Hi, our contract sprayers work small, steep fields where a tractor can't go, and they want a machine that rides in the back of a pickup. Please design a folding hexacopter that sprays crops from a 16 litre tank. We plan 3,000 a year. Folded, with its nozzles on, it has to fit a space 1.2 m long, 0.65 m wide and 0.9 m high. Open, with the propellers turning, it may take up 2.6 m either way. Two people lift it, so keep it under 27 kg with the battery in and the tank empty. One person should open it without tools in two minutes.

It must run on the pack that our customers already own: 44.4 V, 22 Ah, 5.85 kg, 168 x 106 x 235 mm standing upright. Hovering with a full tank should take no more than 5.3 kW, and one pack has to last for one tank. It should still pull 1.5 g when full, and survive a 3 g landing with that load. We need up to 3 litres a minute over a 4 m swath. It gets hosed down every evening, so IP65, and everything the spray touches has to stand ordinary crop chemicals.

Parts and labour should stay below €2,300 without the pack. We're a drone maker with moulding and metalworking in the house, but we can't lay up composites, and assembly is by hand at benches. Tooling is fine where the first year's volume pays for it.

**Design reasoning**

**1. Loads first**

I size for 40 kg full: about 24 kg of aircraft and 16 kg of spray.
- Hover: 40 x 9.81 / 6 = 65 N a rotor. A 1.5 g pull needs 98 N.
- I take 150 N as a drive's peak thrust, an estimate for the thrust stand, and size the arms for it.
- Landing at 3 g: 40 x 9.81 x 3 / 4 = 294 N a leg.

**2. Propellers between the power limit and the space limit**

The blades sweep 780 mm. Ideal hover power is 65.4^1.5 / √(2 x 1.225 x 0.478) = 489 W a rotor, or 2.9 kW for six, so 5.3 kW allows an overall efficiency of 55%. Power goes inversely with diameter: 610 mm discs would take 5.3 x 780/610 = 6.8 kW. Discs of 914 mm, kept as far apart, would spread the aircraft to 2.68 m. At 780 mm the closest discs, tail and rear side, clear each other by 27 mm.

**3. How six arms fold into 1.2 m**

- All six hanging down fails: a front rotor is 623 mm from its hinge, which is 510 mm up, so the motor would end 158 mm below ground.
- Rear arms swung back fail too: they reach y = 864, and with the nose rotor at -380 that makes 1,244 mm.
- So the front arms fold back and the rear arms forward, crossing along the flanks. Their axes lie 50 mm apart, which leaves 10 mm between the 40 mm tubes. The nose and tail arms are only 431 mm long and hang down, their motors 54 mm above the floor.

The price is an order of opening: front left, front right, then tail. The front blades must also be set to pass each other behind the tail.

**4. Tank in the middle, battery behind**

A full tank's spray is centred about 20 mm from the rotors' centre, so the spray by itself offsets the balance from there by only 16 x 20/40 = 8 mm. With tank and battery exchanged it would be over 40 mm. The HDPE tank drops in from above, rests on two rubber pads and clicks under the rail lids. The pack stands in ribs with 0.5 mm of play a side, under a strap whose ends stay on the aircraft.

**5. One moulded body**

A frame of cut plates needs many fasteners and separate enclosures to keep water out. One PA6-GF30 moulding with 3 mm walls carries hinges, gear, tank and electronics, and saves bench labour. That serves the cost limit.

At peak a front arm puts 150 N x 626 mm = 94 N m on its mounting, and in a hover still over 40% of that. Inserts would leave this pull on plastic for hours. Instead, four M5 bolts pass through metal sleeves into aluminium nut strips inside the wall. Each lower bolt sees 94 / (2 x 0.0385) = 1.22 kN, or 2.4 kN if one column takes it all. Tightening to 3.5 N m gives about 3.5 kN of preload.

The nose and tail stubs are held the same way, on upright strips beside their cable ports. Each lower bolt there sees 150 x 453 / (2 x 32.8) = 1.04 kN at peak. On inserts, over 40% of that would hang on the plastic for hours of hover, and a stub torn out would drop the aircraft.

**6. Arms that lock by hand without play**

- Tubes are bought carbon, 40 x 37, as we can't lay up our own. Stress at the barrel's end is 150 x 559 / 1,683 = 50 MPa. Aluminium of the same size would add 0.6 kg.
- A cross pin with 0.1 mm of play at 20 mm radius would let the rotor move 3 mm. Here stub and arm each carry half of a threaded barrel. A sleeve screws over both, and its cone wedges them onto the tube.
- Hinges turn on 8 mm shoulder bolts in plastic bushes. TPU clips hold the folded side arms.

**7. Drives**

Torque follows thrust: 7.6 N m at 150 N gives 3.3 N m in a hover, against 4 N m rated, and 5 N m at 1.5 g, for short pulls. No reducer is needed. Two 6901 bearings sit in a turned tower; 150 N of thrust is about a tenth of one bearing's static rating. Two castings clamp the tube, and the lower one holds the speed controller. Each blade's post is held at both ends, by hub and plate.

**8. Liquid kept outside**

Each pump feeds one Y rod under a front rotor, with two nozzles. At 4.8 bar and 5 l/min a pump needs 40 W / 366 rad/s = 0.11 N m before its losses, against 0.15 rated. Hoses climb along the hinge axes, so folding only twists them. None enters the body or an arm.

**9. Landing gear**

Legs are 18 x 1.5 mm 6061 tube, leaning 20°. At 3 g the bending at the cross-member is 294 x sin 20° x 236 mm = 24 N m, or 80 MPa.

**10. Power and wiring**

A full hover draws 5,300 / 44.4 = 119 A. The main plug carries 300 A, and the flight controller holds the total to that, about 1.8 g. Leads run through side rails to a distribution board in the nose, then round the hinge pins and down the tubes. Slit seals close round them after the plugs have passed. The drives have no fuses, because a blown one would drop the aircraft.

**Making**

- Injection moulded: body, sleeves, thread shells, leg sockets, tees, saddles, masts and Y rods in PA6-GF30; canopy and rear cover in ASA; caps in PP; clips and tethers in TPU; tank feet in HDPE; board lid in PC-ABS. Draft and parting lines shape them.
- Die cast in A380, then machined at the fits: stubs, pivot plugs, motor bases, controller trays and bell caps. That is 30 an aircraft, 90,000 a year, too many to mill from solid at this price.
- Blow moulded: the tank, with its threads.
- Laser cut and bent 5052: rail lids, divider, battery tray and pump brackets.
- Sawn and drilled 6061 tube: gear. Sawn and milled bar: nut strips. Milled: hubs. Stamped: hub plates.
- Turned: towers, shafts and pivot nuts. Cold headed: pivot bolts.
- Die cut: gaskets and pads. Cut from foam tube: skid sleeves. Routed laminate: the electronics deck. Etched: the distribution board.
- Bought: tubes, motor parts, speed controllers, blades, bearings, pumps, nozzles, electronics, seals and fasteners.

**Assembly and service**

1. Set inserts, sleeves and nut strips in the body; fit the board and its lid.
2. Bolt on stubs, clips, battery tray and landing gear with its pumps.
3. Build each arm on the bench with its leads in, then pin it to its stub.
4. Close the seals, seat the plugs, fit rail lids, divider and rear cover.
5. Fit main lugs, deck, electronics and canopy; then Y rods, battery and tank.
6. Fit the propellers last.

An arm comes off with one pivot bolt once the tank is out, canopy and deck are lifted, its plugs are pulled, its port seal is opened and its leads are drawn out. A front arm's hose has to come off too, and for the rear and tail arms the rear cover is lifted first.

**Check against the brief**

- Folded size: met, about 1,055 x 582 x 806 mm with nozzles, against 1,200 x 650 x 900 mm.
- Open size: met, 2,298 x 2,246 mm, where 2,600 mm is allowed either way.
- Mass: met on the sum of the pieces, about 24.2 kg of the 27 kg limit; that is 1.6 kg over my own 22.6 kg budget. To be weighed.
- Pack: fits as drawn, 168 x 106 mm between guides 169 x 107 mm apart; the tolerances of moulding and pack are still to be set against that 1 mm. Its plug, current rating and data link are to be checked on the customers' packs.
- 16 litres: to be tested by filling.
- 5.3 kW and 1.5 g: to be tested.
- One pack a tank: 5.3 minutes at 3 l/min takes about 470 of 977 Wh at 5.3 kW; to be tested.
- 3 l/min over a 4 m swath: to be tested. The two pumps are rated at 10 l/min together, and the four size 02 tips pass 0.8 l/min each at 3 bar, 3.2 l/min in all; the next smaller size would pass only 2.4.
- 3 g landing: to be tested. The cross-members are held in their tees by grip alone. Whether that holds the legs' pull at 3 g must be worked out before release; if not, each joint needs a cross bolt.
- IP65, chemicals, two-minute opening: to be tested.
- €2,300: not costed, nor is it shown that the first year's 3,000 aircraft pay for the moulds and dies; both sums are due before tools are ordered. The one-piece body, die castings, bought tubes and stubs that fit either side serve it.

Weak spot: an end arm that is let go lands on its rubber stop with about 6 J, which needs a drop test. It could crush a hand there, and that need is missed: before delivery each end hinge needs a damper that lets the arm sink slowly against about 6 N m, at some weight and cost; where it can take hold of the arm, clear of the lock sleeve's path, is still open. The model below has no damper yet.

design.py (build123d, millimetres) builds the pieces and their assembly, and ends with product, the parts list, where each made piece names the folder of its shop programs. Its other words: bodies: what moves as one, the first standing still; joins: how the copies of a body hold; joints: a tree, each at 0 in the pose drawn; stops: copies that meet at the end of a range; cables: drawn only; order: each copy with the way it comes from, and how far; show: about six seconds of the product at work; carries: the load of its use; yearly: how many are made in a year; spec: the ratings, loads, sizes and flows of such a product; drives: what moves each axis; tools: tool points with their payload; balances: it walks, flies, swims or balances; tolerances: datums, sizes and fits that matter, by piece. Part 1 of 5:

FILE: design.py
"""Folding hexacopter that sprays crops from a 16 litre tank, drawn folded. The nose points to -y, the aircraft's left is +x."""

import math
from collections import namedtuple
from functools import cache
from itertools import groupby

from build123d import *


# ---------------------------------------------------------------- sizes
DRAFT, CAST_DRAFT, BORE_DRAFT, PIN_DRAFT = 1, 2, 0.75, 0.5
CLEAR_M3, CLEAR_M4, CLEAR_M5, CORED_M4 = 3.4, 4.5, 5.5, 5.1
PILOT_D, PILOT_BOSS_D, SINK_D = 2.4, 7.4, 6.9  # for 2.9 mm tapping screws; countersink for ISO 10642 M3
INSERT_M3, INSERT_M5 = 4, 6  # holes for heat-set inserts
G14_D, G18_D = 13.16, 9.73  # G1/4, G1/8
M3_PITCH, BLIND_RUN_OUT, DRILL_POINT = 0.5, 1.5, 0.3  # blind M3: the core drill goes three pitches past the thread; its point, in diameters

# Arms and hinges. In a hinge's frame X runs along the open arm, Z along the pin, and the arm folds toward -Y.
TUBE_D, TUBE_BORE = 40, 37
TUBE_R = TUBE_D / 2
OFFSET = 15  # from the pin to the tube's axis
SIDE_REACH, END_REACH = 623, 431  # from the pin to the rotor
HINGE_X = 173
FRONT_HINGE, REAR_HINGE, END_HINGE = (-181, 510), (196, 570), (302, 530)  # y, z
FRONT_SWEEP, REAR_SWEEP = 18.5, 21
HINGE_TILT = 1.5  # the crossed arms rise toward the tail
BLADE_SKEW = 16  # the front arms' blades pass each other behind the tail, not through each other
CHEEK_IN, CHEEK_OUT, STUB_WALL = 20.8, 25.5, 4.2
PIN_D, PIN_HEAD_D, PIN_HEAD_H, PIN_THREAD_D, PIN_PITCH, PIN_SOCKET = 8, 13, 3.5, 5, 0.8, (4, 2.5)
CHEEK_BORE, NUT_FLANGE_T, NUT_FLATS, NUT_SLEEVE, NUT_RELIEF = 10, 4.4, 12, (PIN_D + 0.02, 3.2), (5.2, 1)  # bores: diameter, depth
PIN_SEAT, PIN_SHANK_D, PIN_COLLAR_D, NUT_SEAT_D = CHEEK_OUT + 0.08, PIN_D - 0.03, CHEEK_BORE - 0.03, CHEEK_BORE + 0.04
PIN_SHOULDER, PIN_L = 2 * PIN_SEAT - STUB_WALL + NUT_SLEEVE[1], 2 * PIN_SEAT + NUT_FLANGE_T
EYE_R, KNUCKLE_HALF, KNUCKLE_CORE_D = 9.2, 20, 9.2
BUSH_D, BUSH_FLANGE_D, BUSH_FLANGE_T = 10, 15, 1
END_FLOAT, HINGE_STOCK = 0.3, 0.4  # between machined faces; what the castings carry on the knuckle's ends and in the barrel
LAND_HALF = KNUCKLE_HALF + BUSH_FLANGE_T + END_FLOAT / 2
LAND_BACK, LAND_TOP, LAND_R = -16.5, 9, 8.5  # parallel lands milled between the cheeks, for the bushes' flanges
PLUG_FACE, TUBE_START, PLUG_END, PLUG_BORE, GLUE_GAP = 7.5, 12, 64, 30, 0.1
SIDE_BASE, END_BASE = 40, 22  # from the pin to the stub's mounting face
SIDE_BASE_SPAN, END_BASE_SPAN, END_FLANGE = (-50, 38), (-13, 41), 43
END_STUB_RIBS, END_STUB_RIB_H = [(-14, -10.5), (8, 11.5)], 3.5
CHIN_END, STOP_PAD, STOP_PAD_AT = -35, (36, 16, 9), -26  # the end stubs reach down to a rubber stop
CHIN_RIBS, CHIN_RIB_L, CHIN_RIB_H, CHIN_RIB_DRAFT = [(CHIN_END - 1, -30.5), (-23, -18.5)], 49, 7.5, 3.5  # across the stop's back
SIDE_COLUMNS, SIDE_ROW = (-26, 24), 14  # the side stubs are bolted through the wall, each column of two bolts into a nut strip
SIDE_BOLTS = [(t, side * SIDE_ROW) for t in SIDE_COLUMNS for side in (-1, 1)]
NUT_STRIP, NUT_THREAD_D, NUT_PITCH, STRIP_PLAY = (14, 46, 9.5), 5, 0.8, 1.5  # width, length, mean thickness; its seat is this much larger all round
SHORT_GRIP, LONG_GRIP = 12, 32  # from a stub's face to a strip's seat; long where the front bay's wall slants away
LIMITER_D, LIMITER_SPIGOT, LIMITER_PLAY = 9, 1, 0.4  # sleeves take the bolts' preload, and their inner ends locate the strips
LIMITER_BOSS_D = 15
END_COLUMNS = (-35, 35)  # the end stubs are bolted the same way, with a nut strip on each side of the cable port
END_BOLTS = [(t, z) for t in (0, 2 * SIDE_ROW) for z in END_COLUMNS]
FRONT_PAD, REAR_PAD, END_PAD = (-49, 37, 24.5, 36), (-49, 35, 24.5, 20), (-4.5, 32.8, 36.3, 13)  # from, to, half height, depth
PAD_RIM, INSERT_BOSS_D = 3, 11
SIDE_PORT, END_PORT, PORT_D = 0, 17, 24  # cable way through stub and body
PORT_SEAL = (25.2, 6, 5)  # its plug, pushed in from inside and squeezed 12%: diameter, length, depth under the stub
PORT_LEAD_Z, PORT_SIGNAL_Z = 5.45, 10  # where the leads pierce it
MAST_AT, MAST_SCREW, MAST_D, MAST_H, MAST_BORE, MAST_FLANGE_T = (-21, 12), 16, 21, 58, 15, 4  # on the front stubs
MAST_LEAD_D = 10  # passes the plug on the antenna's lead
ANTENNA_D, ANTENNA_H, ANTENNA_SPIGOT = 23, 51, 8
WING_SCREWS = [(-19, -10), (-20, 30)]  # on the rear stubs
BARREL_START, BARREL_END, BARREL_R, BARREL_GAP, BARREL_PLAY, BORE_START = 17.5, 64, 22.3, 0.3, 0.05, 10
LEAD, THREAD_START, THREAD_TURNS, THREAD_ANGLE = 6, 23, 4, 30
CREST_R, CREST_W, GROOVE_R, GROOVE_W = 23.7, 2, 24, 2.4
CONE_START, CONE_DROP, SLEEVE_SEAT = 56, 1, BARREL_START + 1.5  # the sleeve seats on the barrel's tapered end, short of the cheeks
SHELL_SCREWS = (33.5, 51.5)
SLEEVE_L, SLEEVE_R, SLEEVE_END_R, SLEEVE_BORE_R, SLEEVE_GUIDE_R, SLEEVE_STEP = 62, 26.6, 23.8, 22.5, 20.3, 47
SLEEVE_RELIEF, SLEEVE_CHAMFER, SLEEVE_RIBS, SLEEVE_RIB_L, SLEEVE_TRAVEL = (28, 37), 1.6, 24, 35, 90
O_RING_AT, O_RING_BORE, O_RING_CORD, O_GROOVE_R, O_GROOVE_W = 55, 39.5, 2, 21.7, 2.8
HOSE_CLIPS_AT, HOSE_CLIP_W, HOSE_CLIP_T, HOSE_CLIP_GRIP, HOSE_DROP = (260, 505), 10, 2.4, 0.6, 33  # from the pin; the hose hangs under the tube
CLIP_Y, CLIP_W, CLIP_T, CLIP_MOUTH, CLIP_FLANGE_T, CLIP_SCREWS = (-95, 118), 22, 6.5, 35, 4, (-31, -45)

# Drives. In a motor's frame the origin is on the tube's axis, the tube comes from -X and Z is the thrust.
MOTOR_R, CAST_WALL, BASE_H, TRAY_H, MOUNT_TAPER = 45, 2.5, 6, 24, [(-22, 39), (-58, 23.5)]
CLAMP_R, CLAMP_END, TUBE_END, CLAMP_GAP, EAR_H, EAR_D, COOLING_RIBS = 23.5, -100, -60, 0.6, 10, 9.6, (-63, -69)
CLAMP_SCREWS = [(x, y) for x in (-80, -93) for y in (-26.5, 26.5)]  # tightened to 1 N m
CLAMP_FRONT, EAR_WEB = -49, 6
KEY_X, KEY_D, KEY_PLAY = -80, 5, 0.05  # a pin in each half of the clamp enters the tube
TUBE_SEAL = ((41, 4), (38, 6))  # flange in the clamp and spigot in the tube: diameter, length
GATE_LAND, BASE_RIBS = (8, 3.4), (90, 150, 210, 270)
TRAY_GASKET_W, TRAY_GASKET_T = 3.2, 0.8
TRAY_SCREWS, TRAY_SEAT = [(28, -26), (28, 26)], 4
PHASE_PLUG, PHASE_PITCH, PHASE_SOCKET_L = (18, 7.5, 13), 5, 8  # the motor's plug hangs on three slack tails
PHASE_X, PHASE_R, PHASE_Z, PHASE_TURN, PHASE_BEND = -4, 27, -10, 60, 14.5  # they lie in a loop over the controller, from -Y to this angle
PHASE_WINDOW, PHASE_WINDOW_Y, PHASE_SEAL = (8.5, 19), -26, (0.3, 0.8, 1)  # passes the plug; its seal's squeeze, lap and flange
ROD_PCD = 28.4  # nozzle mount, two M3
ROD_THREAD_L, ROD_BOSS_D, ROD_BOSS_H, ESC_SEAT_D = 7, 6.4, 11.5, 7.3  # its holes are blind, and their bosses locate the controller
TRAY_EDGE, TRAY_RECESS, TRAY_RING = 2, (10, 0.5), (17, 19.5, 0.7)
LAMP_X, LAMP_H, LAMP_WRAP, LAMP_SIZE = -47, 1.5, 11, (14, 70)
ESC_SIZE, ESC_Z, ESC_INLET_Z = (58, 42, 7), CAST_WALL - TRAY_H, -13.5
TOWER_SEAT_D, TOWER_D, TOWER_FLANGE_D, TOWER_FOOT, TOWER_STEP, TOWER_TOP = 32, 30, 37, -2, 10, 31
BOND_PLAY = 0.04  # on the diameter of seats that are bonded with retaining compound
BEARING_ID, BEARING_OD, BEARING_W, BEARING_Z = 12, 24, 6, (-2, 25)  # 6901 with C3 play, which leaves room for the press
TOWER_BORE, TOWER_WAIST_D = BEARING_OD - 0.02, BEARING_OD - 3  # N7 seats: tight to 90 C, and set with retaining compound as well
PRELOAD_WASHER = (15.6, 12.2, 0.8)  # outside, inside, fitted height
BELL_NOSE_Z = TOWER_TOP + PRELOAD_WASHER[2]
STATOR_D, STATOR_H, STATOR_Z, COIL_HEAD, SLOTS, MAGNETS, AIR_GAP = 81, 20, 11, 3, 36, 40, 0.4
RING_Z, RING_BORE_R, BELL_TOP, BELL_HUB_Z, BELL_NOSE_D, BELL_RIBS = (7.5, 36), 43.3, 42, 34, 15.5, 6
BELL_SPIGOT_Z, BELL_SPIGOT_R = RING_Z[1] - 3, RING_BORE_R - BOND_PLAY / 2
SHAFT_HEAD_D, SHAFT_HEAD_H, SHAFT_END, SHAFT_CENTRE_D, SHAFT_CENTRE_DEPTH = 13.95, 2, -5.5, 6, 2.5
SHAFT_SEAT_D, SHAFT_JOURNAL_D, CLIP_GROOVE_D, CLIP_GROOVE_W = BEARING_ID + 0.04, BEARING_ID - BOND_PLAY / 2, 9, 1.15  # groove for DIN 6799 9
HUB_W, HUB_T, HUB_BLOCK, POST_X, HUB_SCREW_X, HUB_PLATE_T = 24, 5, (18, 5), 35, 12.5, 3  # block: half length, corner radius
HUB_BORE, POST_D, POST_SEAT_D, POST_SPIGOT, CAP_WASHER = 14, 10, 8, (7.95, 2.8), (12, 4.3, 1)
SPIGOT_ZONE, SEAT_ZONE = 0.03, 0.05  # position of the posts' spigots and of their seats in the hub plate, so that both go in at once
DOGS, DOG, DOG_HOLE_D = [(-7.5, -8), (7.5, 8)], (4, 2.5), 4.2  # pins on the bell that drive the hub
BLADE_ROOT_R, BLADE_ROOT_T, BLADE_CONING = 11, 7.5, 1.2
BLADE_WASHER, BLADE_WASHER_T, WAVE_GAP = (20, 10.5), 2, 0.7
BLADE_STOPS = (111.5, 122.5)  # how far a blade swings the other way before it meets the bell or the hub
HUB_H = HUB_T + BLADE_WASHER_T + BLADE_ROOT_T + WAVE_GAP
BLADE_STATIONS = [  # span, leading edge, trailing edge, thickness, pitch angle
    (6, 8, -8, 7, 0), (15, 9, -9, 7, 0), (28, 12, -14, 6.5, 9), (44, 15, -25, 6, 18), (62, 16, -33, 5.6, 21), (82, 16, -36, 5.2, 20),
    (135, 14, -32, 4.5, 15), (215, 10, -25, 3.6, 10), (295, 7, -18, 2.8, 8), (342, 5, -13, 2.2, 7), (351, 3, -11, 1.8, 7), (355, -1, -7, 1.2, 7)]

# Body and covers. Plans run anticlockwise round the left half; ramps are two points of y, z.
WALL, COVER_WALL, SEAL_T, SEAL_GAP, SEAL_W = 3, 2.2, 2, 1.3, 4.5
BODY_DATUM, FLANK_X, KEEL_X, BAY_X, BAY_Y, END_WALL_Y = 600, 125, 48, 88, (-79.4, 199), 272
FRONT_FLOOR, RAIL_FLOOR, REAR_FLOOR, KEEL_FLOOR = 462, 490, 464, 510
RAIL_TOP, REAR_RIM = 560, 596
FRONT_RIM, RIM_SLOPE = (-79, 563), 0.16
FRONT_BAY_PLAN = [(0, -END_WALL_Y), (80, -END_WALL_Y), (FLANK_X, -172), (FLANK_X, -69), (0, -69)]
REAR_BAY_PLAN = [(0, 150), (FLANK_X, 150), (FLANK_X, 231), (KEEL_X, 268), (0, 268)]
TAIL_PLAN = [(0, 240), (62, 240), (62, 255), (56, 286), (0, 301)]
NOSE_KEEL, RAIL_SPAN, REAR_SPAN, TAIL_KEEL = (-END_WALL_Y, -200), (-100, 120), (70, 230), (210, END_WALL_Y)
NOSE_RAMP, REAR_RAMPS = [(-END_WALL_Y, 545), (-205, FRONT_FLOOR)], [[(78, RAIL_FLOOR), (98, REAR_FLOOR)], [(168, REAR_FLOOR), (222, KEEL_FLOOR)]]
LEDGE_H = 16
FLOOR_RIBS_X, FLOOR_RIBS_Y, FLOOR_RIB, END_GUSSET_X = (-78, -40, 0, 40, 78), (-170, -145, -110), (2.2, 9), 24
WEB_T, WEB_DRAFT, WEB_FOOT, REAR_WEB_TOP, CROSS_WEB_Y = 2.6, 0.5, 460, 588, -195  # thickness at a web's top
WEBS = [  # carry the hinges' moments across the body: two ends in plan, and the top edge's height along it
    ((0, CROSS_WEB_Y), (135, CROSS_WEB_Y), [(0, 512), (12, 512), (22, 537), (87, 537), (97, 566), (135, 566)]),
    ((68, -145), (135, -145), [(0, 472), (38, 500), (44, 556), (67, 556)]),
    ((24, CROSS_WEB_Y), (24, -275), [(0, 537), (43, 542), (71, 574), (80, 574)]),
    ((130, 213.5), (86, 199), [(0, REAR_WEB_TOP), (46, REAR_WEB_TOP)])]
STRIP_FLUTE, STRIP_FLUTE_TOP = [(104.8, -222), (140, -222), (140, -195), (104.8, -196)], 531.3  # squares the slanting wall behind a front pad
GUIDE_T, GUIDE_H, BATTERY_PLAY, TANK_PLAY = 3, 60, 0.5, 1.5  # ribs that locate battery and tank in the bay
BATTERY_GUIDES_Y, BATTERY_GUIDE_X, BATTERY_STOP_X = (108, 176), 40, 72
PAD_X = HINGE_X - SIDE_BASE
CANOPY_PLAN = [(0, -305), (90, -278), (137, -171), (133, -80), (0, -80)]
CANOPY_PEAK, CANOPY_SHOULDER, CANOPY_LIPS = (0, -149, 686), (77, -140, 670), (8, 3, 4, 4)
CANOPY_SCREWS, WELL_D, WELL_FLOOR = [(50, -281), (119, -190), (125, -96)], 6.4, 2.2
COVER_FRONT, COVER_IN, COVER_LIP, COVER_SHELF, COVER_RIDGE, COVER_HUMP, WING_TOP = 100.2, (88.5, 199.5), 602, 607, 619, 633, 604
COVER_INSET = 0.5  # all round, the cover's edge stands this far inside the edge of the body's rim, and so on the rim's middle
COVER_PLAN = [(FLANK_X - COVER_INSET, COVER_FRONT), (FLANK_X - COVER_INSET, 230.7), (60.2, 261.6), (55.6, 285.6), (0, 300.5)]
RIDGE_PLAN = [(0, COVER_FRONT), *COVER_PLAN[:2], (40, 271.3), (0, 271.3)]
HUMP_PLAN = [(0, 205), (63.6, 205), (63.6, 244), *COVER_PLAN[3:]]
SHELF_PLAN = [(0, 60), (COVER_IN[0] + 0.5, 60), (COVER_IN[0] + 0.5, 204), (42, 226), (0, 226)]
NOTCH_PLAN, NOTCH_TOP = [(0, 270), (23, 270), (27, 320), (0, 320)], (268, 627)
WING_PLAN = [(120, 138), (189, 186), (166, 237), (120, 235)]
RIDGE_LEAN, HUMP_LEANS, SHELF_LEAN, NOTCH_LEAN, WING_LEAN = 33, (14, 32), 24, 15, 12
COVER_SCREWS = [(97, 122), (67, 208), (44, 280)]
LID_T, LID_SCREW, LID_IN, LID_BACK = 1.5, (96, 90), 86.5, 100.5
LID_TOP, LID_X = RAIL_TOP + LID_T, (LID_IN + FLANK_X) / 2
LID_FRONT, LID_KNEE, LID_PLAY = -87, FRONT_RIM[0] + (FRONT_RIM[1] - LID_TOP) / RIM_SLOPE, 0.2  # its nose rises flush with the rim
DIVIDER_Y, DIVIDER_Z, DIVIDER_X, DIVIDER_T, EAR_X, EAR_ROOT, EAR_END = 79, (428, 584), 85, 2, (87.5, 122), 569, 97
SOCKET_Y, SOCKET_SCREW_X, SOCKET_COLLAR, SOCKET_CONTACT, SOCKET_EAR_T = 214, 27, (42, 21, 5), (37, 17, 12), 5
SOCKET_LEADS, PLUG_LEADS, PLUG_H = (-16, -27), (21, 32), 34  # heights from the shelf at which the leads leave
DUST_CAP, DUST_CAP_X = (11, 14, 9), 49
GROMMETS = [(24, -93.5, FRONT_FLOOR), (107, 62, RAIL_FLOOR), (-24, -93.5, FRONT_FLOOR)]  # for each pump, and for the two sensors
GROMMET_D, GROMMET_LEADS = 14, (-2, 3)  # the hole passes an XT30 plug; where the two leads pierce the grommet
BATTERY, BATTERY_Y, BATTERY_Z, BATTERY_EDGE = (168, 106, 235), 138, 442, 4
BATTERY_TOP, BATTERY_BACK, BATTERY_HANDLE = BATTERY_Z + BATTERY[2], BATTERY_Y + BATTERY[1] / 2, (22, 9)  # handle: width, height
STRAP_X, STRAP_W, STRAP_T, STRAP_SLOT = 62, 20, 1.5, (23, 3)  # over the foot of the pack's handle, not through it
STRAP_BAR_Y, STRAP_BAR_T, STRAP_BAR_H, DIVIDER_BAR_H = 193.5, 3, 11, 7  # anchors: a bar on the bay's rear wall, a slot in the divider
BUCKLE, BUCKLE_Z = (29, 9, 40), 622
SHEET_T, TRAY_W, TRAY_END, TRAY_SLOT, TRAY_SLOT_PITCH = 2, 60, 122, (30, 7), (51, 20)
TRAY_X = BATTERY[0] / 2 + BATTERY_PLAY + SHEET_T / 2

# Electrics
BOARD_AT, BOARD_SIZE, BOARD_T, BOARD_HOLES = (0, -140, 477), (130, 84), 2, (58, 35)
BOARD_LID_T, BOARD_LID_H, STANDOFF_L, DECK_T, DECK_PLAN = 1.8, 9, 60, 2, (-84, 84, -86, 46, 16)
DECK_Z = BOARD_AT[2] + BOARD_T + BOARD_LID_T + STANDOFF_L
XT90, XT90_PINS, DRIVE_SOCKETS = (21, 10, 13), (10.9, 6.4), [(x, y) for y in (-27, 27) for x in (-34, 0, 34)]  # case; pitch and hole; places
XT30, XT30_PINS, AUX_SOCKETS = (10.2, 5.2, 10), (5, 1.8), [(28, 0), (41, 0), (54, 0)]
FUSE_Y = 9.5  # from each auxiliary socket to its fuse
MAIN_PADS, PLUG_GRIP = [(-18, -8), (8, 8)], 0.02  # plus and minus
TERMINAL, TERMINAL_PINS, TERMINAL_HOLE_D = (13, 12), (4, 2.54), 1.5  # width, height; pins a side, pitch
LUG_W, LUG_T, LUG_BARREL = 13, 2.5, (12, 28)  # its barrel from the screw
WINDOW_PLAY, LANE_TOP, LANE_END = 0.6, 24, -52  # each lug lies in a walled lane on the lid, which stands higher than the lug
# modules: length, width, height, sockets in a row, rows at each end
FLIGHT_CONTROLLER, POWER_MODULE, RECEIVER, CAN_HUB = (73, 46, 18.5, 5, 2), (88, 44, 15.5, 3, 1), (42, 26, 12, 1, 1), (42, 26, 18.5, 3, 2)
PORT_PITCH = 8  # between sockets
MAIN_D, LEAD_D, AUX_D, SIGNAL_D, LINK_D, HOSE_D, SUCTION_D = 10, 4.5, 4, 2.5, 2, 8, 10  # 4 AWG, 12 AWG, twin and screened leads, hoses
LANE_SHIFT = 9.5  # leads that climb out of a rail step this far inboard, clear of the nut strips
P_CLIP = (12, 0.6, 12)  # width, strip, from its bolt to the hose

# Tank. In a cap's frame Z = 0 is the cap's top.
TANK_PAD, PAD_SQUEEZE = (30, 100, 6), 0.5  # rubber pads on the rail lids
TANK_WALL, TANK_EDGE_R, TANK_BLEND, TANK_Y, TANK_SEAT = 2.8, 7, 3, -4, LID_TOP + TANK_PAD[2] - PAD_SQUEEZE
TANK_FRONT, TANK_BACK, TRUNK_BACK, TANK_BOTTOM, TRUNK_X, TRUNK_CORNER = -68, 74, 72, 192, 85, 18
CHIN_TOP, CHIN_SLOPE = (-148, 688), 0.58
TANK_RIDGE = [(0, *CHIN_TOP), (0, -98, 748), (0, TANK_Y, 757), (0, 58, 748), (0, TANK_BACK, 724)]  # corners over the top, from front to back
TANK_SIDE = [(72, TANK_Y, 744), (146, TANK_Y, 710), (152, TANK_Y, 590), (133, TANK_Y, TANK_SEAT)]  # and down the side
TANK_CHEEK = [(75, -138, 671), (72, -84, 736), (143, -55, 705), (150, -45, 590)]
TANK_REAR_FACET = [(149, 56, 590), (142, 56, 708), (131, TANK_BACK, 590)]
GROOVE_X, GROOVE_D, GROOVE_DEPTH, GROOVE_END = 30, 30, 7, (440, 500)
BAND_W, BAND_H, BAND_FOOT, BAND_RAMP = 54, 1.2, 206, 25  # the band down each side is raised, as a sunk one would lock the mould
GUSSET, GUSSET_R = [(160, 728), (139, 672)], 7  # under each neck
PIP_R, PIP_H, PIP_DROP = 14, 2.9, 6.1  # pips that click under the rail lids
CAP_AT, CAP_TILT, CAP_R, CAP_H, CAP_SKIRT, CAP_WALL, CAP_SCALLOPS, CAP_FIELDS = (138, 785), 22, 58, 29, 20, 2.5, 12, (17, 46)
NECK_PITCH, NECK_RIB_H, NECK_RIB_W, NECK_PLAY, CAP_GROOVE_W, CAP_RELIEF_W, CAP_CHAMFER = 4, 2, 1.2, 0.3, 1.6, 4, 2.5  # blown trapezoidal threads
CAP_THREAD_D, CAP_THREAD, CAP_BARREL_WALL = 96, (-20, 2), 2.6  # 96 x 4: where it starts, and its turns
CAP_BARREL_L = 22  # ends short of the neck's shoulder and the tether, so that the cap seats on its gasket alone
CAP_GASKET, OUTLET_GASKET, GASKET_SQUEEZE = (95, 80, 2), (36, 23, 2), 0.4  # outside, inside, thickness
GASKET_GROOVE_Z, GASKET_GROOVE_W = -CAP_WALL - 0.2, 2.2  # under the cap's roof: the gasket snaps in behind the crest of the bore
TETHER_T, TETHER_W, TETHER_REACH, TETHER_EYE_R, TETHER_ROOT = 2, 13, 60, 13, (58, 16, 8)  # root: reach, width, height
TETHER_BAND_Z, TETHER_BAND_T, TETHER_GRIP = (-35, -23), 3, 0.2
NECK_LUG_Z, NECK_LUG, NECK_LUG_PLAY = -31.7, (20, 3, 1.5), (1, 0.3)  # width, height, how far it stands out; play in its window
VENT_D, VENT_NECK_D, SWIVEL_PLAY = 12, 16, 0.4  # the tether's eye turns on the vent's neck
NECK_D, NECK_TOP, NECK_FLARE, NECK_ROOT, LOST_DOME = 88, -4.1, -52, (32, -104), 6
COLLAR_D, COLLAR_Z, NECK_THREAD_TOP = 102, -CAP_BARREL_L - 0.7, -10
HANDLE_X, HANDLE_Z, HANDLE_ROOT, HANDLE_BEND, HANDLE_SECTION = 49, 791, 725, 18, (26, 22)
OUTLET_D, OUTLET_END, OUTLET_NOSE, OUTLET_THREAD_D, OUTLET_THREAD = 34, 176, 2, 40, (6.5, 1.5)  # 40 x 4, from the cap's seat
STRAINER_R, STRAINER_RIM, STRAINER_H, OUTLET_CAP_H, OUTLET_BOSS_H, METER_H = 14, 1.5, 40, 13.5, 10, 15
FOOT_H, FOOT_T = 50, 2.5  # the soles lie 5 below the flow meter
FOOT_OUTSIDE, FOOT_INSIDE, FOOT_BACK = [(0, 11), (-14, 25)], [(-16.8, 22.2), (-4, 9.4)], [(-18, 21)]  # half plans

# Landing gear and spray system
GEAR_D, GEAR_WALL, SKID_X, SKID_Z, SKID_L = 18, 1.5, 273, 18, 600
LEG_Y, LEG_LEAN, CROSS_Z, CROSS_BOLT_D = (-103, 132), 20, 240, 4.2
FOAM_D, FOAM_BORE, FOAM_L = 36, GEAR_D - 0.4, 148
TEE_R, TEE_GAP, TEE_BRANCH, TEE_EAR_AT, TEE_EAR, TEE_EAR_H, TEE_BOSS_H = 12.5, 0.4, 42, 35, 14.5, 8, 14
SKID_TEE_RUN, CROSS_TEE_RUN, TEE_CLEAR = 18, 22, 3.2
SOCKET_DEPTH, SOCKET_FLOOR, SOCKET_FLANGE_T, SOCKET_BOLT, SOCKET_CLAMP = 60, 12, 4, (106, 22), [(16, -52), (16, -38)]
SOCKET_FLANGE, SOCKET_EAR, SOCKET_SLIT, SOCKET_DRAFT = (-17, 21, -31, 31, 6), 5, 3.2, 0.6
PUMP_SIZE, PUMP_LEAN, PUMP_MIDDLE, PUMP_INLET, PUMP_OUTLET_X = (76, 76, 28), 12, 42, 50, 24
PUMP_BOLTS = [(x, s) for x in (-28, 28) for s in (38, 64)]
BRACKET_W, BRACKET_FOOT, BRACKET_L = 76, (-22, 20), 74
SADDLE_X, SADDLE_W, SADDLE_SCREW = 27, 12, 14
SADDLE_KEY_D, SADDLE_KEY_L = 3, 2.5  # a pin in each saddle keys the pump to its cross-member
RADAR_SIZE, RADAR_FEET, RADAR_SCREWS = (88, 70, 19), 4, [(-11, 14), (11, -14)]
ROD_FORK, ROD_KNEE, ROD_END, ROD_R, ROD_BORE_R, ROD_FLANGE_T, ROD_PORT_H = -153, (98, -187), -208, 8.5, 5.5, 4, 15
ROD_COLLAR = [(0, 17), (ROD_R - 0.5, 17), (ROD_R + 1.2, 18), (ROD_R + 1.2, 22), (ROD_R - 0.5, 23), (0, 23)]  # radius, distance from the fork
ROD_STEM = [(10, -1), (10, -48), (8, -52), (8, -123), (14, -123.3), (14, -125.5), (10, -125.8), (10, ROD_FORK)]  # radius, height
ELBOW_AXIS, ELBOW_REACH, NOZZLE_L = 11, 21, 40

X, Y, Z = Vector(1, 0, 0), Vector(0, 1, 0), Vector(0, 0, 1)
SIDES = (1, -1)
UPRIGHT = (Align.CENTER, Align.CENTER, Align.MIN)
Drilling = namedtuple("Drilling", "at along d depth kind", defaults=["drill"])


# ---------------------------------------------------------------- features
def tan(angle):
    return math.tan(math.radians(angle))


def sin(angle):
    return math.sin(math.radians(angle))


def cos(angle):
    return math.cos(math.radians(angle))


def point(place, x=0, y=0, z=0):
    return (place * Pos(x, y, z)).position


def way(place, x=0, y=0, z=0):
    return (point(place, x, y, z) - place.position).normalized()


def facing(at, direction):
    return Plane(at, z_dir=direction).location


def mirrored(points):
    return [(side * p[0], *p[1:]) for p in points for side in SIDES]


def peg(at, d, length, along=Z, draft=0):
    """A round boss or hole that narrows by its draft."""
    plane = Plane(at, z_dir=along)
    return Solid.make_cone(d / 2, d / 2 - length * tan(draft), length, plane) if draft else Solid.make_cylinder(d / 2, length, plane)


def outline(corners, radius=0):
    with BuildSketch() as sketch:
        area = sum(a[0] * b[1] - a[1] * b[0] for a, b in zip(corners, [*corners[1:], corners[0]]))
        Polygon(*(corners if area > 0 else corners[::-1]), align=None)
        if radius:
            fillet(sketch.vertices(), radius)
    return sketch.face()


def oblong(x0, x1, y0, y1, radius=0):
    return outline([(x0, y0), (x1, y0), (x1, y1), (x0, y1)], radius)


def prism(face, height, draft=0, at=Location()):
    """A face raised along Z, narrowing by its draft."""
    with BuildPart() as raised:
        extrude(face, height, dir=Z, taper=draft)
    return at * raised.solid()


def turned(profile):
    """A profile of (radius, z) turned about Z."""
    with BuildPart() as spun:
        with BuildSketch(Plane.XZ):
            add(outline([tuple(p) for p in profile]))
        revolve(axis=Axis.Z)
    return spun.solid()


def helical(tip_r, tip_w, root_r, start, turns, lead=LEAD):
    """A trapezoidal thread or groove about Z that begins on +X."""
    root_w = tip_w + 2 * (tip_r - root_r) * tan(THREAD_ANGLE / 2)
    section = Plane.XZ * outline([(root_r, start - root_w / 2), (tip_r, start - tip_w / 2), (tip_r, start + tip_w / 2), (root_r, start + root_w / 2)])
    return Solid.sweep(section, Edge.make_helix(lead, lead * turns, tip_r, (0, 0, start)), is_frenet=True)


def half_space(plane):
    return plane.location * Solid.make_box(2000, 2000, 1000, Plane((-1000, -1000, 0)))


def level(z, sense=1):
    return Plane((0, 0, z), z_dir=(0, 0, sense))


def facet(a, b, c, inside):
    """The plane through three corners that looks away from a point inside."""
    normal = (Vector(b) - Vector(a)).cross(Vector(c) - Vector(a))
    return Plane(a, z_dir=normal if normal.dot(Vector(a) - Vector(inside)) > 0 else -normal)


def walls(plan, z, lean):
    """The planes along a plan that runs anticlockwise at height z; a positive lean widens them upward."""
    outward = [Vector(b[1] - a[1], a[0] - b[0], 0).normalized() for a, b in zip(plan, plan[1:])]
    return [Plane((*a, z), z_dir=out * cos(lean) - Z * sin(lean)) for a, out in zip(plan, outward)]


def faceted(planes, inset=0, both_sides=True):
    """The convex body behind these planes, and behind their mirror images across the aircraft."""
    images = [Plane((-p.origin.X, p.origin.Y, p.origin.Z), z_dir=(-p.z_dir.X, p.z_dir.Y, p.z_dir.Z))
              for p in planes if both_sides and abs(p.z_dir.X) > 1e-6]
    with BuildPart() as block:
        with Locations((0, 0, 400)):
            Box(900, 900, 1000)
        for plane in planes + images:
            split(bisect_by=plane.offset(-inset), keep=Keep.BOTTOM)
    return block.solid()


def with_mirror(shape):
    return [shape, shape.mirror(Plane.YZ)]


def core_hole(hole):
    """What the core drill takes out under a blind thread."""
    d, depth = hole.d - M3_PITCH, hole.depth + BLIND_RUN_OUT
    return facing(hole.at, hole.along) * turned([(0, 0), (d / 2, 0), (d / 2, depth), (0, depth + DRILL_POINT * d)])


def drilled(blank, holes):
    with BuildPart() as part:
        add(blank)
        add([peg(h.at, h.d, h.depth, h.along) for h in holes] + [core_hole(h) for h in holes if h.kind == "blind tap"], mode=Mode.SUBTRACT)
    return part.part


# ---------------------------------------------------------------- where the arms lie
class Arm:
    """One arm, folded. blades: how far each blade is swung past square to the hub."""

    def __init__(self, name, pin, along, across, tilt, fold, reach, roll, spin, hub, blades):
        self.name, self.fold, self.reach, self.spin = name, fold, reach, spin
        self.hinge = Pos(pin) * Rot(tilt, 0, 0) * Plane((0, 0, 0), x_dir=along, z_dir=Vector(along).cross(Vector(across))).location
        self.root = self.hinge * Rot(0, 0, -fold)
        self.barrel = self.root * BARREL
        self.motor = self.root * Pos(reach, OFFSET, 0) * Rot(roll, 0, 0)
        self.rotor = self.motor * Rot(0, 0, hub)
        self.swing = (90 + blades[0], -90 - blades[1])
        self.posts = [self.rotor * Rot(0, 0, turn) * Pos(POST_X, 0, BELL_TOP + HUB_T) for turn in (0, 180)]
        self.up = 1 if way(self.hinge, z=1).Z > -0.5 else -1


def side_arm(name, side, end, spin, hub, blades):
    (y, z), sweep = (FRONT_HINGE, FRONT_SWEEP) if end < 0 else (REAR_HINGE, REAR_SWEEP)
    along, across = (side * cos(sweep), end * sin(sweep), 0), (-side * sin(sweep), end * cos(sweep), 0)
    return Arm(name, (side * HINGE_X, y, z), along, across, HINGE_TILT, 90 + sweep, SIDE_REACH, 0 if side * end > 0 else 180, spin, hub, blades)


def end_arm(name, end, spin):
    return Arm(name, (0, end * END_HINGE[0], END_HINGE[1]), (0, end, 0), (0, 0, 1), 0, 90, END_REACH, -90, spin, 90, (4, 4))


BARREL = Pos(0, OFFSET, 0) * Rot(0, 90, 0)  # Z along the tube
# Each rotor turns against both its neighbours, as the flight controller's hexacopter mix expects: the right side's blades are not the left's mirror images.
FRONT_LEFT = side_arm("front left", 1, -1, -1, -BLADE_SKEW, (4, 4))
FRONT_RIGHT = side_arm("front right", -1, -1, -1, 180 - BLADE_SKEW, (4, 4))
REAR_LEFT = side_arm("rear left", 1, 1, 1, 90, (3, 4.6))
REAR_RIGHT = side_arm("rear right", -1, 1, 1, 90, (9, -1))
NOSE, TAIL = end_arm("nose", -1, 1), end_arm("tail", 1, -1)
ARMS = [FRONT_LEFT, FRONT_RIGHT, REAR_LEFT, REAR_RIGHT, NOSE, TAIL]
FRONT_ARMS, REAR_ARMS, SIDE_ARMS, END_ARMS = ARMS[:2], ARMS[2:4], ARMS[:4], ARMS[4:]


def base_frame(sweep):
    """A stub's mounting face in its hinge's frame: X out of the body, Y along the face."""
    return Rot(0, 0, -sweep) * Pos(-SIDE_BASE if sweep else -END_BASE, 0, 0)


def pad(arm):
    return arm.hinge * base_frame(arm.fold - 90)


def bolt_pattern(arm):
    return SIDE_BOLTS if arm in SIDE_ARMS else END_BOLTS


def bolt_grip(arm, t):
    return LONG_GRIP if arm in FRONT_ARMS and t > SIDE_PORT else SHORT_GRIP


def on_cheek(x, y, side):
    """A seat on a stub's drafted cheek, Z pointing out of it."""
    return Pos(x, y, side * (CHEEK_OUT - y * tan(BORE_DRAFT))) * Rot(-BORE_DRAFT if side > 0 else 180 + BORE_DRAFT, 0, 0)


def clip_place(side, end):
    """Each clip holds the arm that comes from the other end. X points outward; the flange hangs to -Z."""
    y, (pin_y, pin_z) = (CLIP_Y[0], REAR_HINGE) if end < 0 else (CLIP_Y[1], FRONT_HINGE)
    at = Pos(side * (HINGE_X + OFFSET), y, pin_z + (y - pin_y) * tan(HINGE_TILT)) * Rot(HINGE_TILT, 0, 0)
    return at * Plane((0, 0, 0), x_dir=(side, 0, 0), z_dir=(0, 0, -end)).location


CLIPS = [clip_place(side, end) for end in (-1, 1) for side in SIDES]
CLIP_REACH = HINGE_X + OFFSET - PAD_X
MAST_SCREWS = [(MAST_AT[0], MAST_AT[1] + side * MAST_SCREW) for side in SIDES]
WING_SEATS = [arm.hinge * on_cheek(x, y, arm.up) for arm in REAR_ARMS for x, y in WING_SCREWS]
BOARD_POSTS = [(BOARD_AT[0] + i * BOARD_HOLES[0], BOARD_AT[1] + j * BOARD_HOLES[1]) for i in SIDES for j in SIDES]
LEG_FLOORS = (FRONT_FLOOR, REAR_FLOOR)
LEG_BOLTS = [(side * SOCKET_BOLT[0], y + j * SOCKET_BOLT[1], z) for y, z in zip(LEG_Y, LEG_FLOORS) for side in SIDES for j in SIDES]


# ---------------------------------------------------------------- body
def rim_z(y):
    return FRONT_RIM[1] + RIM_SLOPE * (FRONT_RIM[0] - y)


RIM_PLANE = Plane((0, *FRONT_RIM), x_dir=X, z_dir=(0, RIM_SLOPE, 1))


def above_rim():
    """All that lies above the body's open top. The rails' tops follow their lids, whose noses lie in rebates under the canopy's gasket."""
    def under_lid(y):
        return y, rim_z(y) - LID_T * math.hypot(1, RIM_SLOPE)

    back, front = LID_BACK + LID_T, LID_FRONT - 2 * LID_PLAY
    profile = [(-400, rim_z(-400)), FRONT_RIM, under_lid(FRONT_RIM[0] + 0.1), (LID_KNEE - 0.12, RAIL_TOP), (back - 1.7, RAIL_TOP), (back, RAIL_TOP + 1.7),
               (back + 0.35, REAR_RIM), (400, REAR_RIM), (400, 950), (-400, 950)]
    rebate = outline([under_lid(front), under_lid(FRONT_RIM[0] + 0.1), (FRONT_RIM[0] + 0.1, REAR_RIM), (front, REAR_RIM)])
    rebates = with_mirror(prism(rebate, FLANK_X - LID_IN + 2 * LID_PLAY, at=Plane.YZ.offset(LID_IN - LID_PLAY).location))
    return prism(outline(profile), 800, at=Plane.YZ.offset(-400).location) + rebates


@cache
def body_form(inset):
    """The outside of the body, or with an inset of one wall the room in it."""
    def tub(plan, floor, *slopes):
        return faceted([*walls(plan, BODY_DATUM, DRAFT), level(floor, -1), level(BODY_DATUM + 30), *slopes], inset)

    def straight(x, span):
        return [(0, span[0]), (x, span[0]), (x, span[1]), (0, span[1])]

    def ramp(a, b):
        return facet((0, *a), (10, *a), (0, *b), (0, (a[0] + b[0]) / 2, 900))

    def ledge(plan, z_of):
        return [facet((*a, z_of(a[1]) - LEDGE_H), (*b, z_of(b[1]) - LEDGE_H),
                      Vector(*a, z_of(a[1]) - LEDGE_H - 10) + Vector(a[1] - b[1], b[0] - a[0]).normalized() * 30, (0, a[1], 900))
                      for a, b in zip(plan, plan[1:])]

    def flute(plan, top):
        return faceted([*walls([*plan, plan[0]], top, -DRAFT), level(top), level(400, -1)], -inset, both_sides=False)

    brow = [*CANOPY_PLAN[:3], (CANOPY_PLAN[3][0], BAY_Y[0])]
    (lid_x, lid_y), (side_x, side_y), (back_x, back_y) = LID_SCREW, *COVER_SCREWS[:2]
    with BuildPart() as form:
        add(tub(FRONT_BAY_PLAN, FRONT_FLOOR, ramp(*NOSE_RAMP)))
        add(tub(straight(KEEL_X, NOSE_KEEL), KEEL_FLOOR))
        add(tub([*brow, (0, BAY_Y[0])], 520, *ledge(brow, rim_z)))
        add(tub(straight(FLANK_X, RAIL_SPAN), RAIL_FLOOR))
        add(tub(straight(FLANK_X, REAR_SPAN), REAR_FLOOR, *[ramp(*ends) for ends in REAR_RAMPS]))
        add(tub(REAR_BAY_PLAN, KEEL_FLOOR))
        add(tub(straight(KEEL_X, TAIL_KEEL), KEEL_FLOOR))
        add(tub(TAIL_PLAN, RAIL_TOP, *ledge(TAIL_PLAN[3:], lambda y: REAR_RIM)))
        add(faceted(walls(straight(BAY_X, BAY_Y), BODY_DATUM, -DRAFT), -inset), mode=Mode.SUBTRACT)
        # flutes from below carry the screw bosses on the bay's walls
        for plan, top in (([(70, lid_y - 3), (lid_x + 2, lid_y - 3), (lid_x + 2, lid_y + 3), (70, lid_y + 3)], RAIL_TOP - 13),
                          ([(70, side_y - 3), (side_x + 2, side_y - 3), (side_x + 2, side_y + 3), (70, side_y + 3)], REAR_RIM - 12),
                          ([(back_x - 3, 180), (back_x + 3, 180), (back_x + 3, back_y + 2), (back_x - 3, back_y + 2)], REAR_RIM - 12)):
            add(with_mirror(flute(plan, top)), mode=Mode.SUBTRACT)
        add(with_mirror(flute(STRIP_FLUTE, STRIP_FLUTE_TOP)), mode=Mode.SUBTRACT)
    return form.part

def hinge_pad(arm):
    """Frame, bosses and cable port that give a stub a flat seat on the drafted wall."""
    side = arm in SIDE_ARMS
    t0, t1, half, depth = FRONT_PAD if arm in FRONT_ARMS else REAR_PAD if side else END_PAD
    port = SIDE_PORT if side else END_PORT
    root = pad(arm) * Plane.YZ.offset(-depth).location
    face = pad(arm) * Plane((0, 0, 0), x_dir=Y, z_dir=-X).location
    grow = depth * tan(BORE_DRAFT)
    with BuildPart() as seat:
        add(prism(oblong(t0 - grow, t1 + grow, -half - grow, half + grow, 4), depth, BORE_DRAFT, root))
        add(prism(oblong(t0 + PAD_RIM, t1 - PAD_RIM, PAD_RIM - half, half - PAD_RIM, 2), depth, BORE_DRAFT, face), mode=Mode.SUBTRACT)
        for t, z in bolt_pattern(arm):
            add(peg(point(root, t, z), LIMITER_BOSS_D + 2 * grow, depth, way(root, z=1), BORE_DRAFT))
        if side:
            rib, tie = PAD_RIM / 2 + grow, LIMITER_D / 2 + grow
            for z in (-SIDE_ROW, SIDE_ROW):  # a rib along each row; the bosses are tied to the frame where they come close to it
                plans = [(t0 + 1, t1 - 1, z - rib, z + rib), *[(t - tie, t + tie, z, math.copysign(half - 1, z)) for t in SIDE_COLUMNS]]
                if arm in REAR_ARMS:
                    plans.append((SIDE_COLUMNS[1], t1 - 1, z - tie, z + tie))
                add([prism(oblong(*plan), depth, BORE_DRAFT, root) for plan in plans])
            for t in SIDE_COLUMNS:  # a full wall under each nut strip
                add(prism(oblong(t - LIMITER_BOSS_D / 2 - PAD_RIM, min(t + LIMITER_BOSS_D / 2 + PAD_RIM, t1 - 1), 1 - half, half - 1),
                          depth - bolt_grip(arm, t) + WALL, BORE_DRAFT, root))
        add(peg(point(root, port), PORT_D + 5 + 2 * grow, depth, way(root, z=1), BORE_DRAFT))
    return seat.part


def body_ports():
    """Cable ports, which the side cores form."""
    return [peg(point(pad(arm), 0, SIDE_PORT if arm in SIDE_ARMS else END_PORT), PORT_D, SHORT_GRIP + 1 if arm in REAR_ARMS else 22.5,
                way(pad(arm), -1), BORE_DRAFT) for arm in ARMS]


def limiter_holes(arm):
    return [peg(point(pad(arm), 0, t, z), LIMITER_D, bolt_grip(arm, t) + LIMITER_SPIGOT, way(pad(arm), -1)) for t, z in bolt_pattern(arm)]


def strip_spots(arm):
    """Where on an arm's pad the middles of its two nut strips lie."""
    return [(t, 0) for t in SIDE_COLUMNS] if arm in SIDE_ARMS else [(SIDE_ROW, z) for z in END_COLUMNS]


def strip_seat(arm, t, z=0):
    """A nut strip's seat has the least draft: the land that is added to the wall, and the room that is taken out of it."""
    (width, length, _), at, out = NUT_STRIP, point(pad(arm), -bolt_grip(arm, t), t, z), way(pad(arm), 1)
    frame = Plane(at, x_dir=out, z_dir=Z).location * Rot(0, PIN_DRAFT, 0) * Pos(0, 0, -length / 2 - STRIP_PLAY)
    half, high = width / 2 + STRIP_PLAY, length + 2 * STRIP_PLAY
    lean = 2 * high * tan(PIN_DRAFT)
    land = prism(outline([(-half - lean, -high), (half + lean, -high), (half, high), (-half, high)]), WALL / 2, at=frame * Plane.YZ.location)
    room = prism(outline([(-half, 0), (half, 0), (half + lean, 2 * high), (-half - lean, 2 * high)]), WALL / 2,
                 at=frame * Plane.YZ.offset(-WALL / 2).location)
    return land, room


def body_floor_holes():
    return [peg((x, y, z), GROMMET_D, WALL) for x, y, z in GROMMETS]


def web(start, end, top):
    """An upright web with its top edge given along it; it thickens toward the floor."""
    along, crest = Vector(end) - Vector(start), max(z for _, z in top)
    frame = Plane(start, x_dir=along, z_dir=Z).location
    slab = prism(oblong(-2, along.length + 2, -WEB_T / 2, WEB_T / 2), crest - WEB_FOOT, -WEB_DRAFT, frame * Pos(0, 0, crest) * Rot(180, 0, 0))
    return slab & prism(outline([(0, WEB_FOOT), *top, (top[-1][0], WEB_FOOT)]), 20, at=frame * Plane.XZ.offset(-10).location)


def bay_guides():
    """Ribs on the bay's walls: one at each corner of the tank's trunk, and eight round the battery."""
    half, wall, corner = GUIDE_T / 2, BAY_X + WALL, TRUNK_CORNER / 2
    side, front, back = BATTERY[0] / 2 + BATTERY_PLAY, *[BATTERY_Y + end * (BATTERY[1] / 2 + BATTERY_PLAY) for end in (-1, 1)]
    low = [(TRUNK_X - corner + half + TANK_PLAY, wall, y - half, y + half)
           for y in (TANK_FRONT + corner, TRUNK_BACK - corner)] + [(BATTERY_STOP_X, wall, front - GUIDE_T, front)]
    high = [(side, wall, y - half, y + half) for y in BATTERY_GUIDES_Y] + [(BATTERY_GUIDE_X - half, BATTERY_GUIDE_X + half, back, BAY_Y[1] + WALL)]
    ribs = [prism(oblong(x0, x1, -y0, -y1), GUIDE_H, PIN_DRAFT, Pos(0, 0, top) * Rot(180, 0, 0))
            for plans, top in ((low, RAIL_TOP), (high, REAR_RIM)) for x0, x1, y0, y1 in plans]
    return [twin for rib in ribs for twin in with_mirror(rib)]


def strap_anchor():
    """A bar on two posts, under the rim of the bay's rear wall."""
    half, top = STRAP_SLOT[0] / 2, Pos(STRAP_X, 0, REAR_RIM) * Rot(180, 0, 0)
    block = prism(oblong(-half - STRAP_BAR_T, half + STRAP_BAR_T, -BAY_Y[1] - 2, -STRAP_BAR_Y), STRAP_BAR_H, PIN_DRAFT, top)
    return block - prism(oblong(-half, half, -BAY_Y[1] - 3, -STRAP_BAR_Y - STRAP_BAR_T), STRAP_BAR_H, -PIN_DRAFT, top)


@cache
def make_body():
    room, floor, (rib_t, rib_h) = body_form(WALL), FRONT_FLOOR + WALL, FLOOR_RIB
    on_walls = [seat.position for seat in CANOPY_SEATS + COVER_SEATS[4:]]
    on_flutes = [seat.position for seat in COVER_SEATS[:4]] + [Vector(x, y, RAIL_TOP) for x, y in mirrored([LID_SCREW])]
    with BuildPart() as body:
        add(body_form(0))
        add([hinge_pad(arm) for arm in ARMS] + bay_guides() + [strap_anchor()])
        add([peg(point(clip, -CLIP_REACH - 12, 0, z), 8.5, 12, way(clip, 1), DRAFT) for clip in CLIPS for z in CLIP_SCREWS])
        add([room, above_rim()], mode=Mode.SUBTRACT)
        # floor ribs, gussets behind the hinges and bosses
        ribs = [prism(oblong(-130, 130, y - rib_t / 2, y + rib_t / 2), rib_h, DRAFT, Pos(0, 0, floor - 1)) for y in FLOOR_RIBS_Y]
        ribs += [prism(oblong(x - rib_t / 2, x + rib_t / 2, WEBS[0][0][1], -70), rib_h, DRAFT, Pos(0, 0, floor - 1)) for x in FLOOR_RIBS_X]
        ribs += [half for sizes in WEBS for half in with_mirror(web(*sizes))]
        ribs += [prism(oblong(x - 1.2, x + 1.2, 256, 280), 62, PIN_DRAFT, Pos(0, 0, KEEL_FLOOR)) for x in (-END_GUSSET_X, END_GUSSET_X)]
        bosses = [peg(top - Z * high, PILOT_BOSS_D, high, draft=PIN_DRAFT) for tops, high in ((on_walls, 22), (on_flutes, 12)) for top in tops]
        bosses += [peg((x, y, z + 1), INSERT_BOSS_D, 10.5, draft=DRAFT) for x, y, z in LEG_BOLTS]
        bosses += [peg((x, y, floor - 1), 8, BOARD_AT[2] - floor + 1, draft=DRAFT) for x, y in BOARD_POSTS]
        inside = body_form(WALL / 2)
        add([part for feature in ribs + bosses for part in (feature & inside).solids()])
        lands, rooms = zip(*[strip_seat(arm, *spot) for arm in ARMS for spot in strip_spots(arm)])
        add([part for land in lands for part in (land & inside).solids()])
        add([part for recess in rooms for part in (recess - room).solids()], mode=Mode.SUBTRACT)
        add([hole for arm in ARMS for hole in limiter_holes(arm)], mode=Mode.SUBTRACT)
        add([peg(top, PILOT_D, 9, -Z) for top in on_walls + on_flutes], mode=Mode.SUBTRACT)
        add([peg(at, INSERT_M5, 9) for at in LEG_BOLTS], mode=Mode.SUBTRACT)
        add([peg((x, y, BOARD_AT[2]), INSERT_M3, 10, -Z) for x, y in BOARD_POSTS], mode=Mode.SUBTRACT)
        add([peg(point(clip, -CLIP_REACH, 0, z), 2.9, 9.5, way(clip, -1)) for clip in CLIPS for z in CLIP_SCREWS], mode=Mode.SUBTRACT)
        add(body_ports() + body_floor_holes(), mode=Mode.SUBTRACT)
    return body.part


# ---------------------------------------------------------------- covers
CANOPY_SEATS = [Pos(x, y, rim_z(y) + SEAL_GAP) for x, y in mirrored(CANOPY_SCREWS)]
COVER_SEATS = [Pos(x, y, REAR_RIM + SEAL_GAP) for x, y in mirrored(COVER_SCREWS)]
CANOPY_RIM = RIM_PLANE.offset(SEAL_GAP)


def screw_wells(seats, draft=DRAFT):
    """Counterbores and clearance holes for a cover's screws."""
    return [seat * turned([(0, -0.01), (CLEAR_M3 / 2, -0.01), (CLEAR_M3 / 2, WELL_FLOOR), (WELL_D / 2, WELL_FLOOR),
                           (WELL_D / 2 + 40 * tan(draft), WELL_FLOOR + 40), (0, WELL_FLOOR + 40)]) for seat in seats]


def well_bosses(seats, within, draft=DRAFT):
    return [part for seat in seats for part in (seat * peg((0, 0, 0), WELL_D + 3.2, 40, draft=-draft) & within).solids()]


@cache
def canopy_form(inset):
    nose, corner, flank, back = [(x, y, rim_z(y) + SEAL_GAP + lip) for (x, y), lip in zip(CANOPY_PLAN, CANOPY_LIPS)]
    inside = (0, -180, 600)
    chin = facet(CANOPY_PEAK, (50, *CANOPY_PEAK[1:]), (0, CANOPY_PEAK[1] + 100 * CHIN_SLOPE, CANOPY_PEAK[2] - 100), inside)
    roof = [facet(CANOPY_PEAK, nose, corner, inside), facet(corner, CANOPY_SHOULDER, flank, inside), facet(CANOPY_SHOULDER, flank, back, inside)]
    return faceted([*walls(CANOPY_PLAN, 580, -DRAFT), *roof, chin, level(540, -1)], inset)


@cache
def make_canopy():
    with BuildPart() as canopy:
        add(canopy_form(0))
        add(canopy_form(COVER_WALL), mode=Mode.SUBTRACT)
        split(bisect_by=CANOPY_RIM)
        add(well_bosses(CANOPY_SEATS, canopy_form(COVER_WALL / 2)))
        add(screw_wells(CANOPY_SEATS), mode=Mode.SUBTRACT)
    return canopy.part


@cache
def cover_form(inset):
    """The rear cover without its wings: a ridge round the battery, a hump at the tail, a shelf for the socket."""
    bottom = level(REAR_RIM - 10, -1)
    inner = [(0, 60), (COVER_IN[0], 60), COVER_IN, (0, COVER_IN[1])]
    notch = [facet((0, *NOTCH_TOP), (9, *NOTCH_TOP), (*COVER_PLAN[-1], COVER_LIP), (0, 300, 700)), *walls(NOTCH_PLAN, NOTCH_TOP[1], NOTCH_LEAN)]
    with BuildPart() as form:
        add(faceted([*walls(RIDGE_PLAN, REAR_RIM, -DRAFT), *walls(RIDGE_PLAN[1:], COVER_LIP, -RIDGE_LEAN), level(COVER_RIDGE), bottom], inset))
        add(faceted([*walls(HUMP_PLAN, REAR_RIM, -DRAFT), *walls(HUMP_PLAN[1:4], COVER_LIP, -HUMP_LEANS[0]),
                     *walls(HUMP_PLAN[3:], COVER_LIP, -HUMP_LEANS[1]), level(COVER_HUMP), bottom], inset))
        add(faceted(walls(inner, REAR_RIM, DRAFT), -inset), mode=Mode.SUBTRACT)
        add(faceted([*walls(SHELF_PLAN, COVER_SHELF, SHELF_LEAN), level(COVER_SHELF, -1)], -inset), mode=Mode.SUBTRACT)
        add(faceted(notch, -inset), mode=Mode.SUBTRACT)
    return form.part


@cache
def wing_forms(inset):
    return with_mirror(faceted([*walls([*WING_PLAN, WING_PLAN[0]], REAR_RIM, -WING_LEAN), level(WING_TOP), level(REAR_RIM - 10, -1)], inset,
                               both_sides=False))


def socket_plan(size, grow=0):
    w, d = size[0] / 2 + grow, size[1] / 2 + grow
    return oblong(-w, w, -d, d, 5 + grow)


def cover_openings():
    window = prism(socket_plan(SOCKET_COLLAR, 0.25), 6, -DRAFT, Pos(0, SOCKET_Y, COVER_SHELF - 4))
    holes = [peg((x, SOCKET_Y, COVER_SHELF), CLEAR_M3, COVER_WALL, -Z) for x in (-SOCKET_SCREW_X, SOCKET_SCREW_X)]
    return [window, *holes, *screw_wells(COVER_SEATS), *screw_wells(WING_SEATS, 3)]


@cache
def make_rear_cover():
    with BuildPart() as cover:
        add(wing_forms(0))
        add(wing_forms(COVER_WALL), mode=Mode.SUBTRACT)
        add(cover_form(0))
        add(cover_form(COVER_WALL), mode=Mode.SUBTRACT)
        split(bisect_by=level(REAR_RIM + SEAL_GAP))
        add(well_bosses(COVER_SEATS, cover_form(COVER_WALL / 2)))
        for wing, seats in zip(wing_forms(COVER_WALL / 2), (WING_SEATS[:2], WING_SEATS[2:])):
            add(well_bosses(seats, wing, 3))
        add(cover_openings(), mode=Mode.SUBTRACT)
    return cover.part


def whole_plan(half):
    return [*half, *[(-x, y) for x, y in reversed(half) if x]]


def gasket(plan, grow=0):
    with BuildPart() as seal:
        with BuildSketch():
            add(outline(plan))
            if grow:
                offset(amount=grow, kind=Kind.INTERSECTION)
            offset(amount=-SEAL_W, kind=Kind.INTERSECTION, mode=Mode.SUBTRACT)
        extrude(amount=SEAL_T)
    return seal.part


def make_canopy_gasket():
    return gasket([(x, (y - FRONT_RIM[0]) * math.hypot(1, RIM_SLOPE)) for x, y in whole_plan(CANOPY_PLAN[:4])])


def make_cover_gasket():
    return gasket(whole_plan([COVER_IN, (COVER_IN[0], COVER_FRONT), *COVER_PLAN]), COVER_INSET)


def bent_sheet(path, thickness, width):
    """Sheet bent along a path of (x, y) on its middle, with an inner radius of one thickness; the width runs along Z."""
    corners = [Vector(p) for p in path]
    left = [(b - a).normalized().cross(-Z) * thickness / 2 for a, b in zip(corners, corners[1:])]
    mitres = [left[0], *((a + b) / (1 + a.normalized().dot(b.normalized())) for a, b in zip(left, left[1:])), left[-1]]
    with BuildPart() as sheet:
        with BuildSketch() as section:
            add(outline([(p.X, p.Y) for p in [c + m for c, m in zip(corners, mitres)] + [c - m for c, m in zip(corners, mitres)][::-1]]))
            for k in range(1, len(corners) - 1):
                inward = mitres[k] if left[k - 1].cross(left[k]).Z > 0 else -mitres[k]
                fillet(section.vertices().sort_by_distance(corners[k] + inward)[0], thickness)
                fillet(section.vertices().sort_by_distance(corners[k] - inward)[0], 2 * thickness)
        extrude(amount=width / 2, both=True)
    return sheet.part


LID_PATH = [(LID_FRONT, rim_z(LID_FRONT) - LID_T / 2), (LID_KNEE, RAIL_TOP + LID_T / 2), (LID_BACK + LID_T / 2, RAIL_TOP + LID_T / 2),
            (LID_BACK + LID_T / 2, REAR_RIM)]


def make_rail_lid():
    """Closes the cable way beside the tank. It is bedded in sealant, and each cover's gasket presses on one of its ends."""
    with BuildPart() as lid:
        add(Plane.YZ * bent_sheet(LID_PATH, LID_T, FLANK_X - LID_IN))
        add([peg((side * (LID_X - LID_SCREW[0]), LID_SCREW[1], RAIL_TOP), CLEAR_M3, LID_T) for side in SIDES], mode=Mode.SUBTRACT)
    return lid.part


DIVIDER_PATH = [(DIVIDER_Y, DIVIDER_Z[1]), (DIVIDER_Y, LID_TOP + DIVIDER_T / 2), (EAR_END, LID_TOP + DIVIDER_T / 2)]


DIVIDER_SLOT = (STRAP_X, DIVIDER_Y, DIVIDER_Z[1] - DIVIDER_BAR_H - STRAP_SLOT[1] / 2)


def make_divider():
    """Hangs by two ears between tank and battery, and anchors the battery's strap."""
    with BuildPart() as divider:
        add(Plane.YZ * bent_sheet(DIVIDER_PATH, DIVIDER_T, 2 * EAR_X[1]))
        add(prism(oblong(-EAR_X[0], EAR_X[0], 70, 100), EAR_ROOT), mode=Mode.SUBTRACT)
        add(prism(oblong(-DIVIDER_X, DIVIDER_X, DIVIDER_Y - DIVIDER_T / 2, DIVIDER_Y + DIVIDER_T / 2), EAR_ROOT - DIVIDER_Z[0],
                  at=Pos(0, 0, DIVIDER_Z[0])))
        add([peg((x, y, LID_TOP), CLEAR_M3, DIVIDER_T) for x, y in mirrored([LID_SCREW])], mode=Mode.SUBTRACT)
        with BuildSketch(Plane(DIVIDER_SLOT, x_dir=X, z_dir=Y)):
            SlotOverall(*STRAP_SLOT)
        extrude(amount=DIVIDER_T, both=True, mode=Mode.SUBTRACT)
    return divider.part


TRAY_PATH = [(-TRAY_END, REAR_FLOOR - SHEET_T / 2), (-TRAY_X, REAR_FLOOR - SHEET_T / 2), (-TRAY_X, BATTERY_Z - SHEET_T / 2)]
TRAY_PATH += [(-x, z) for x, z in reversed(TRAY_PATH)]
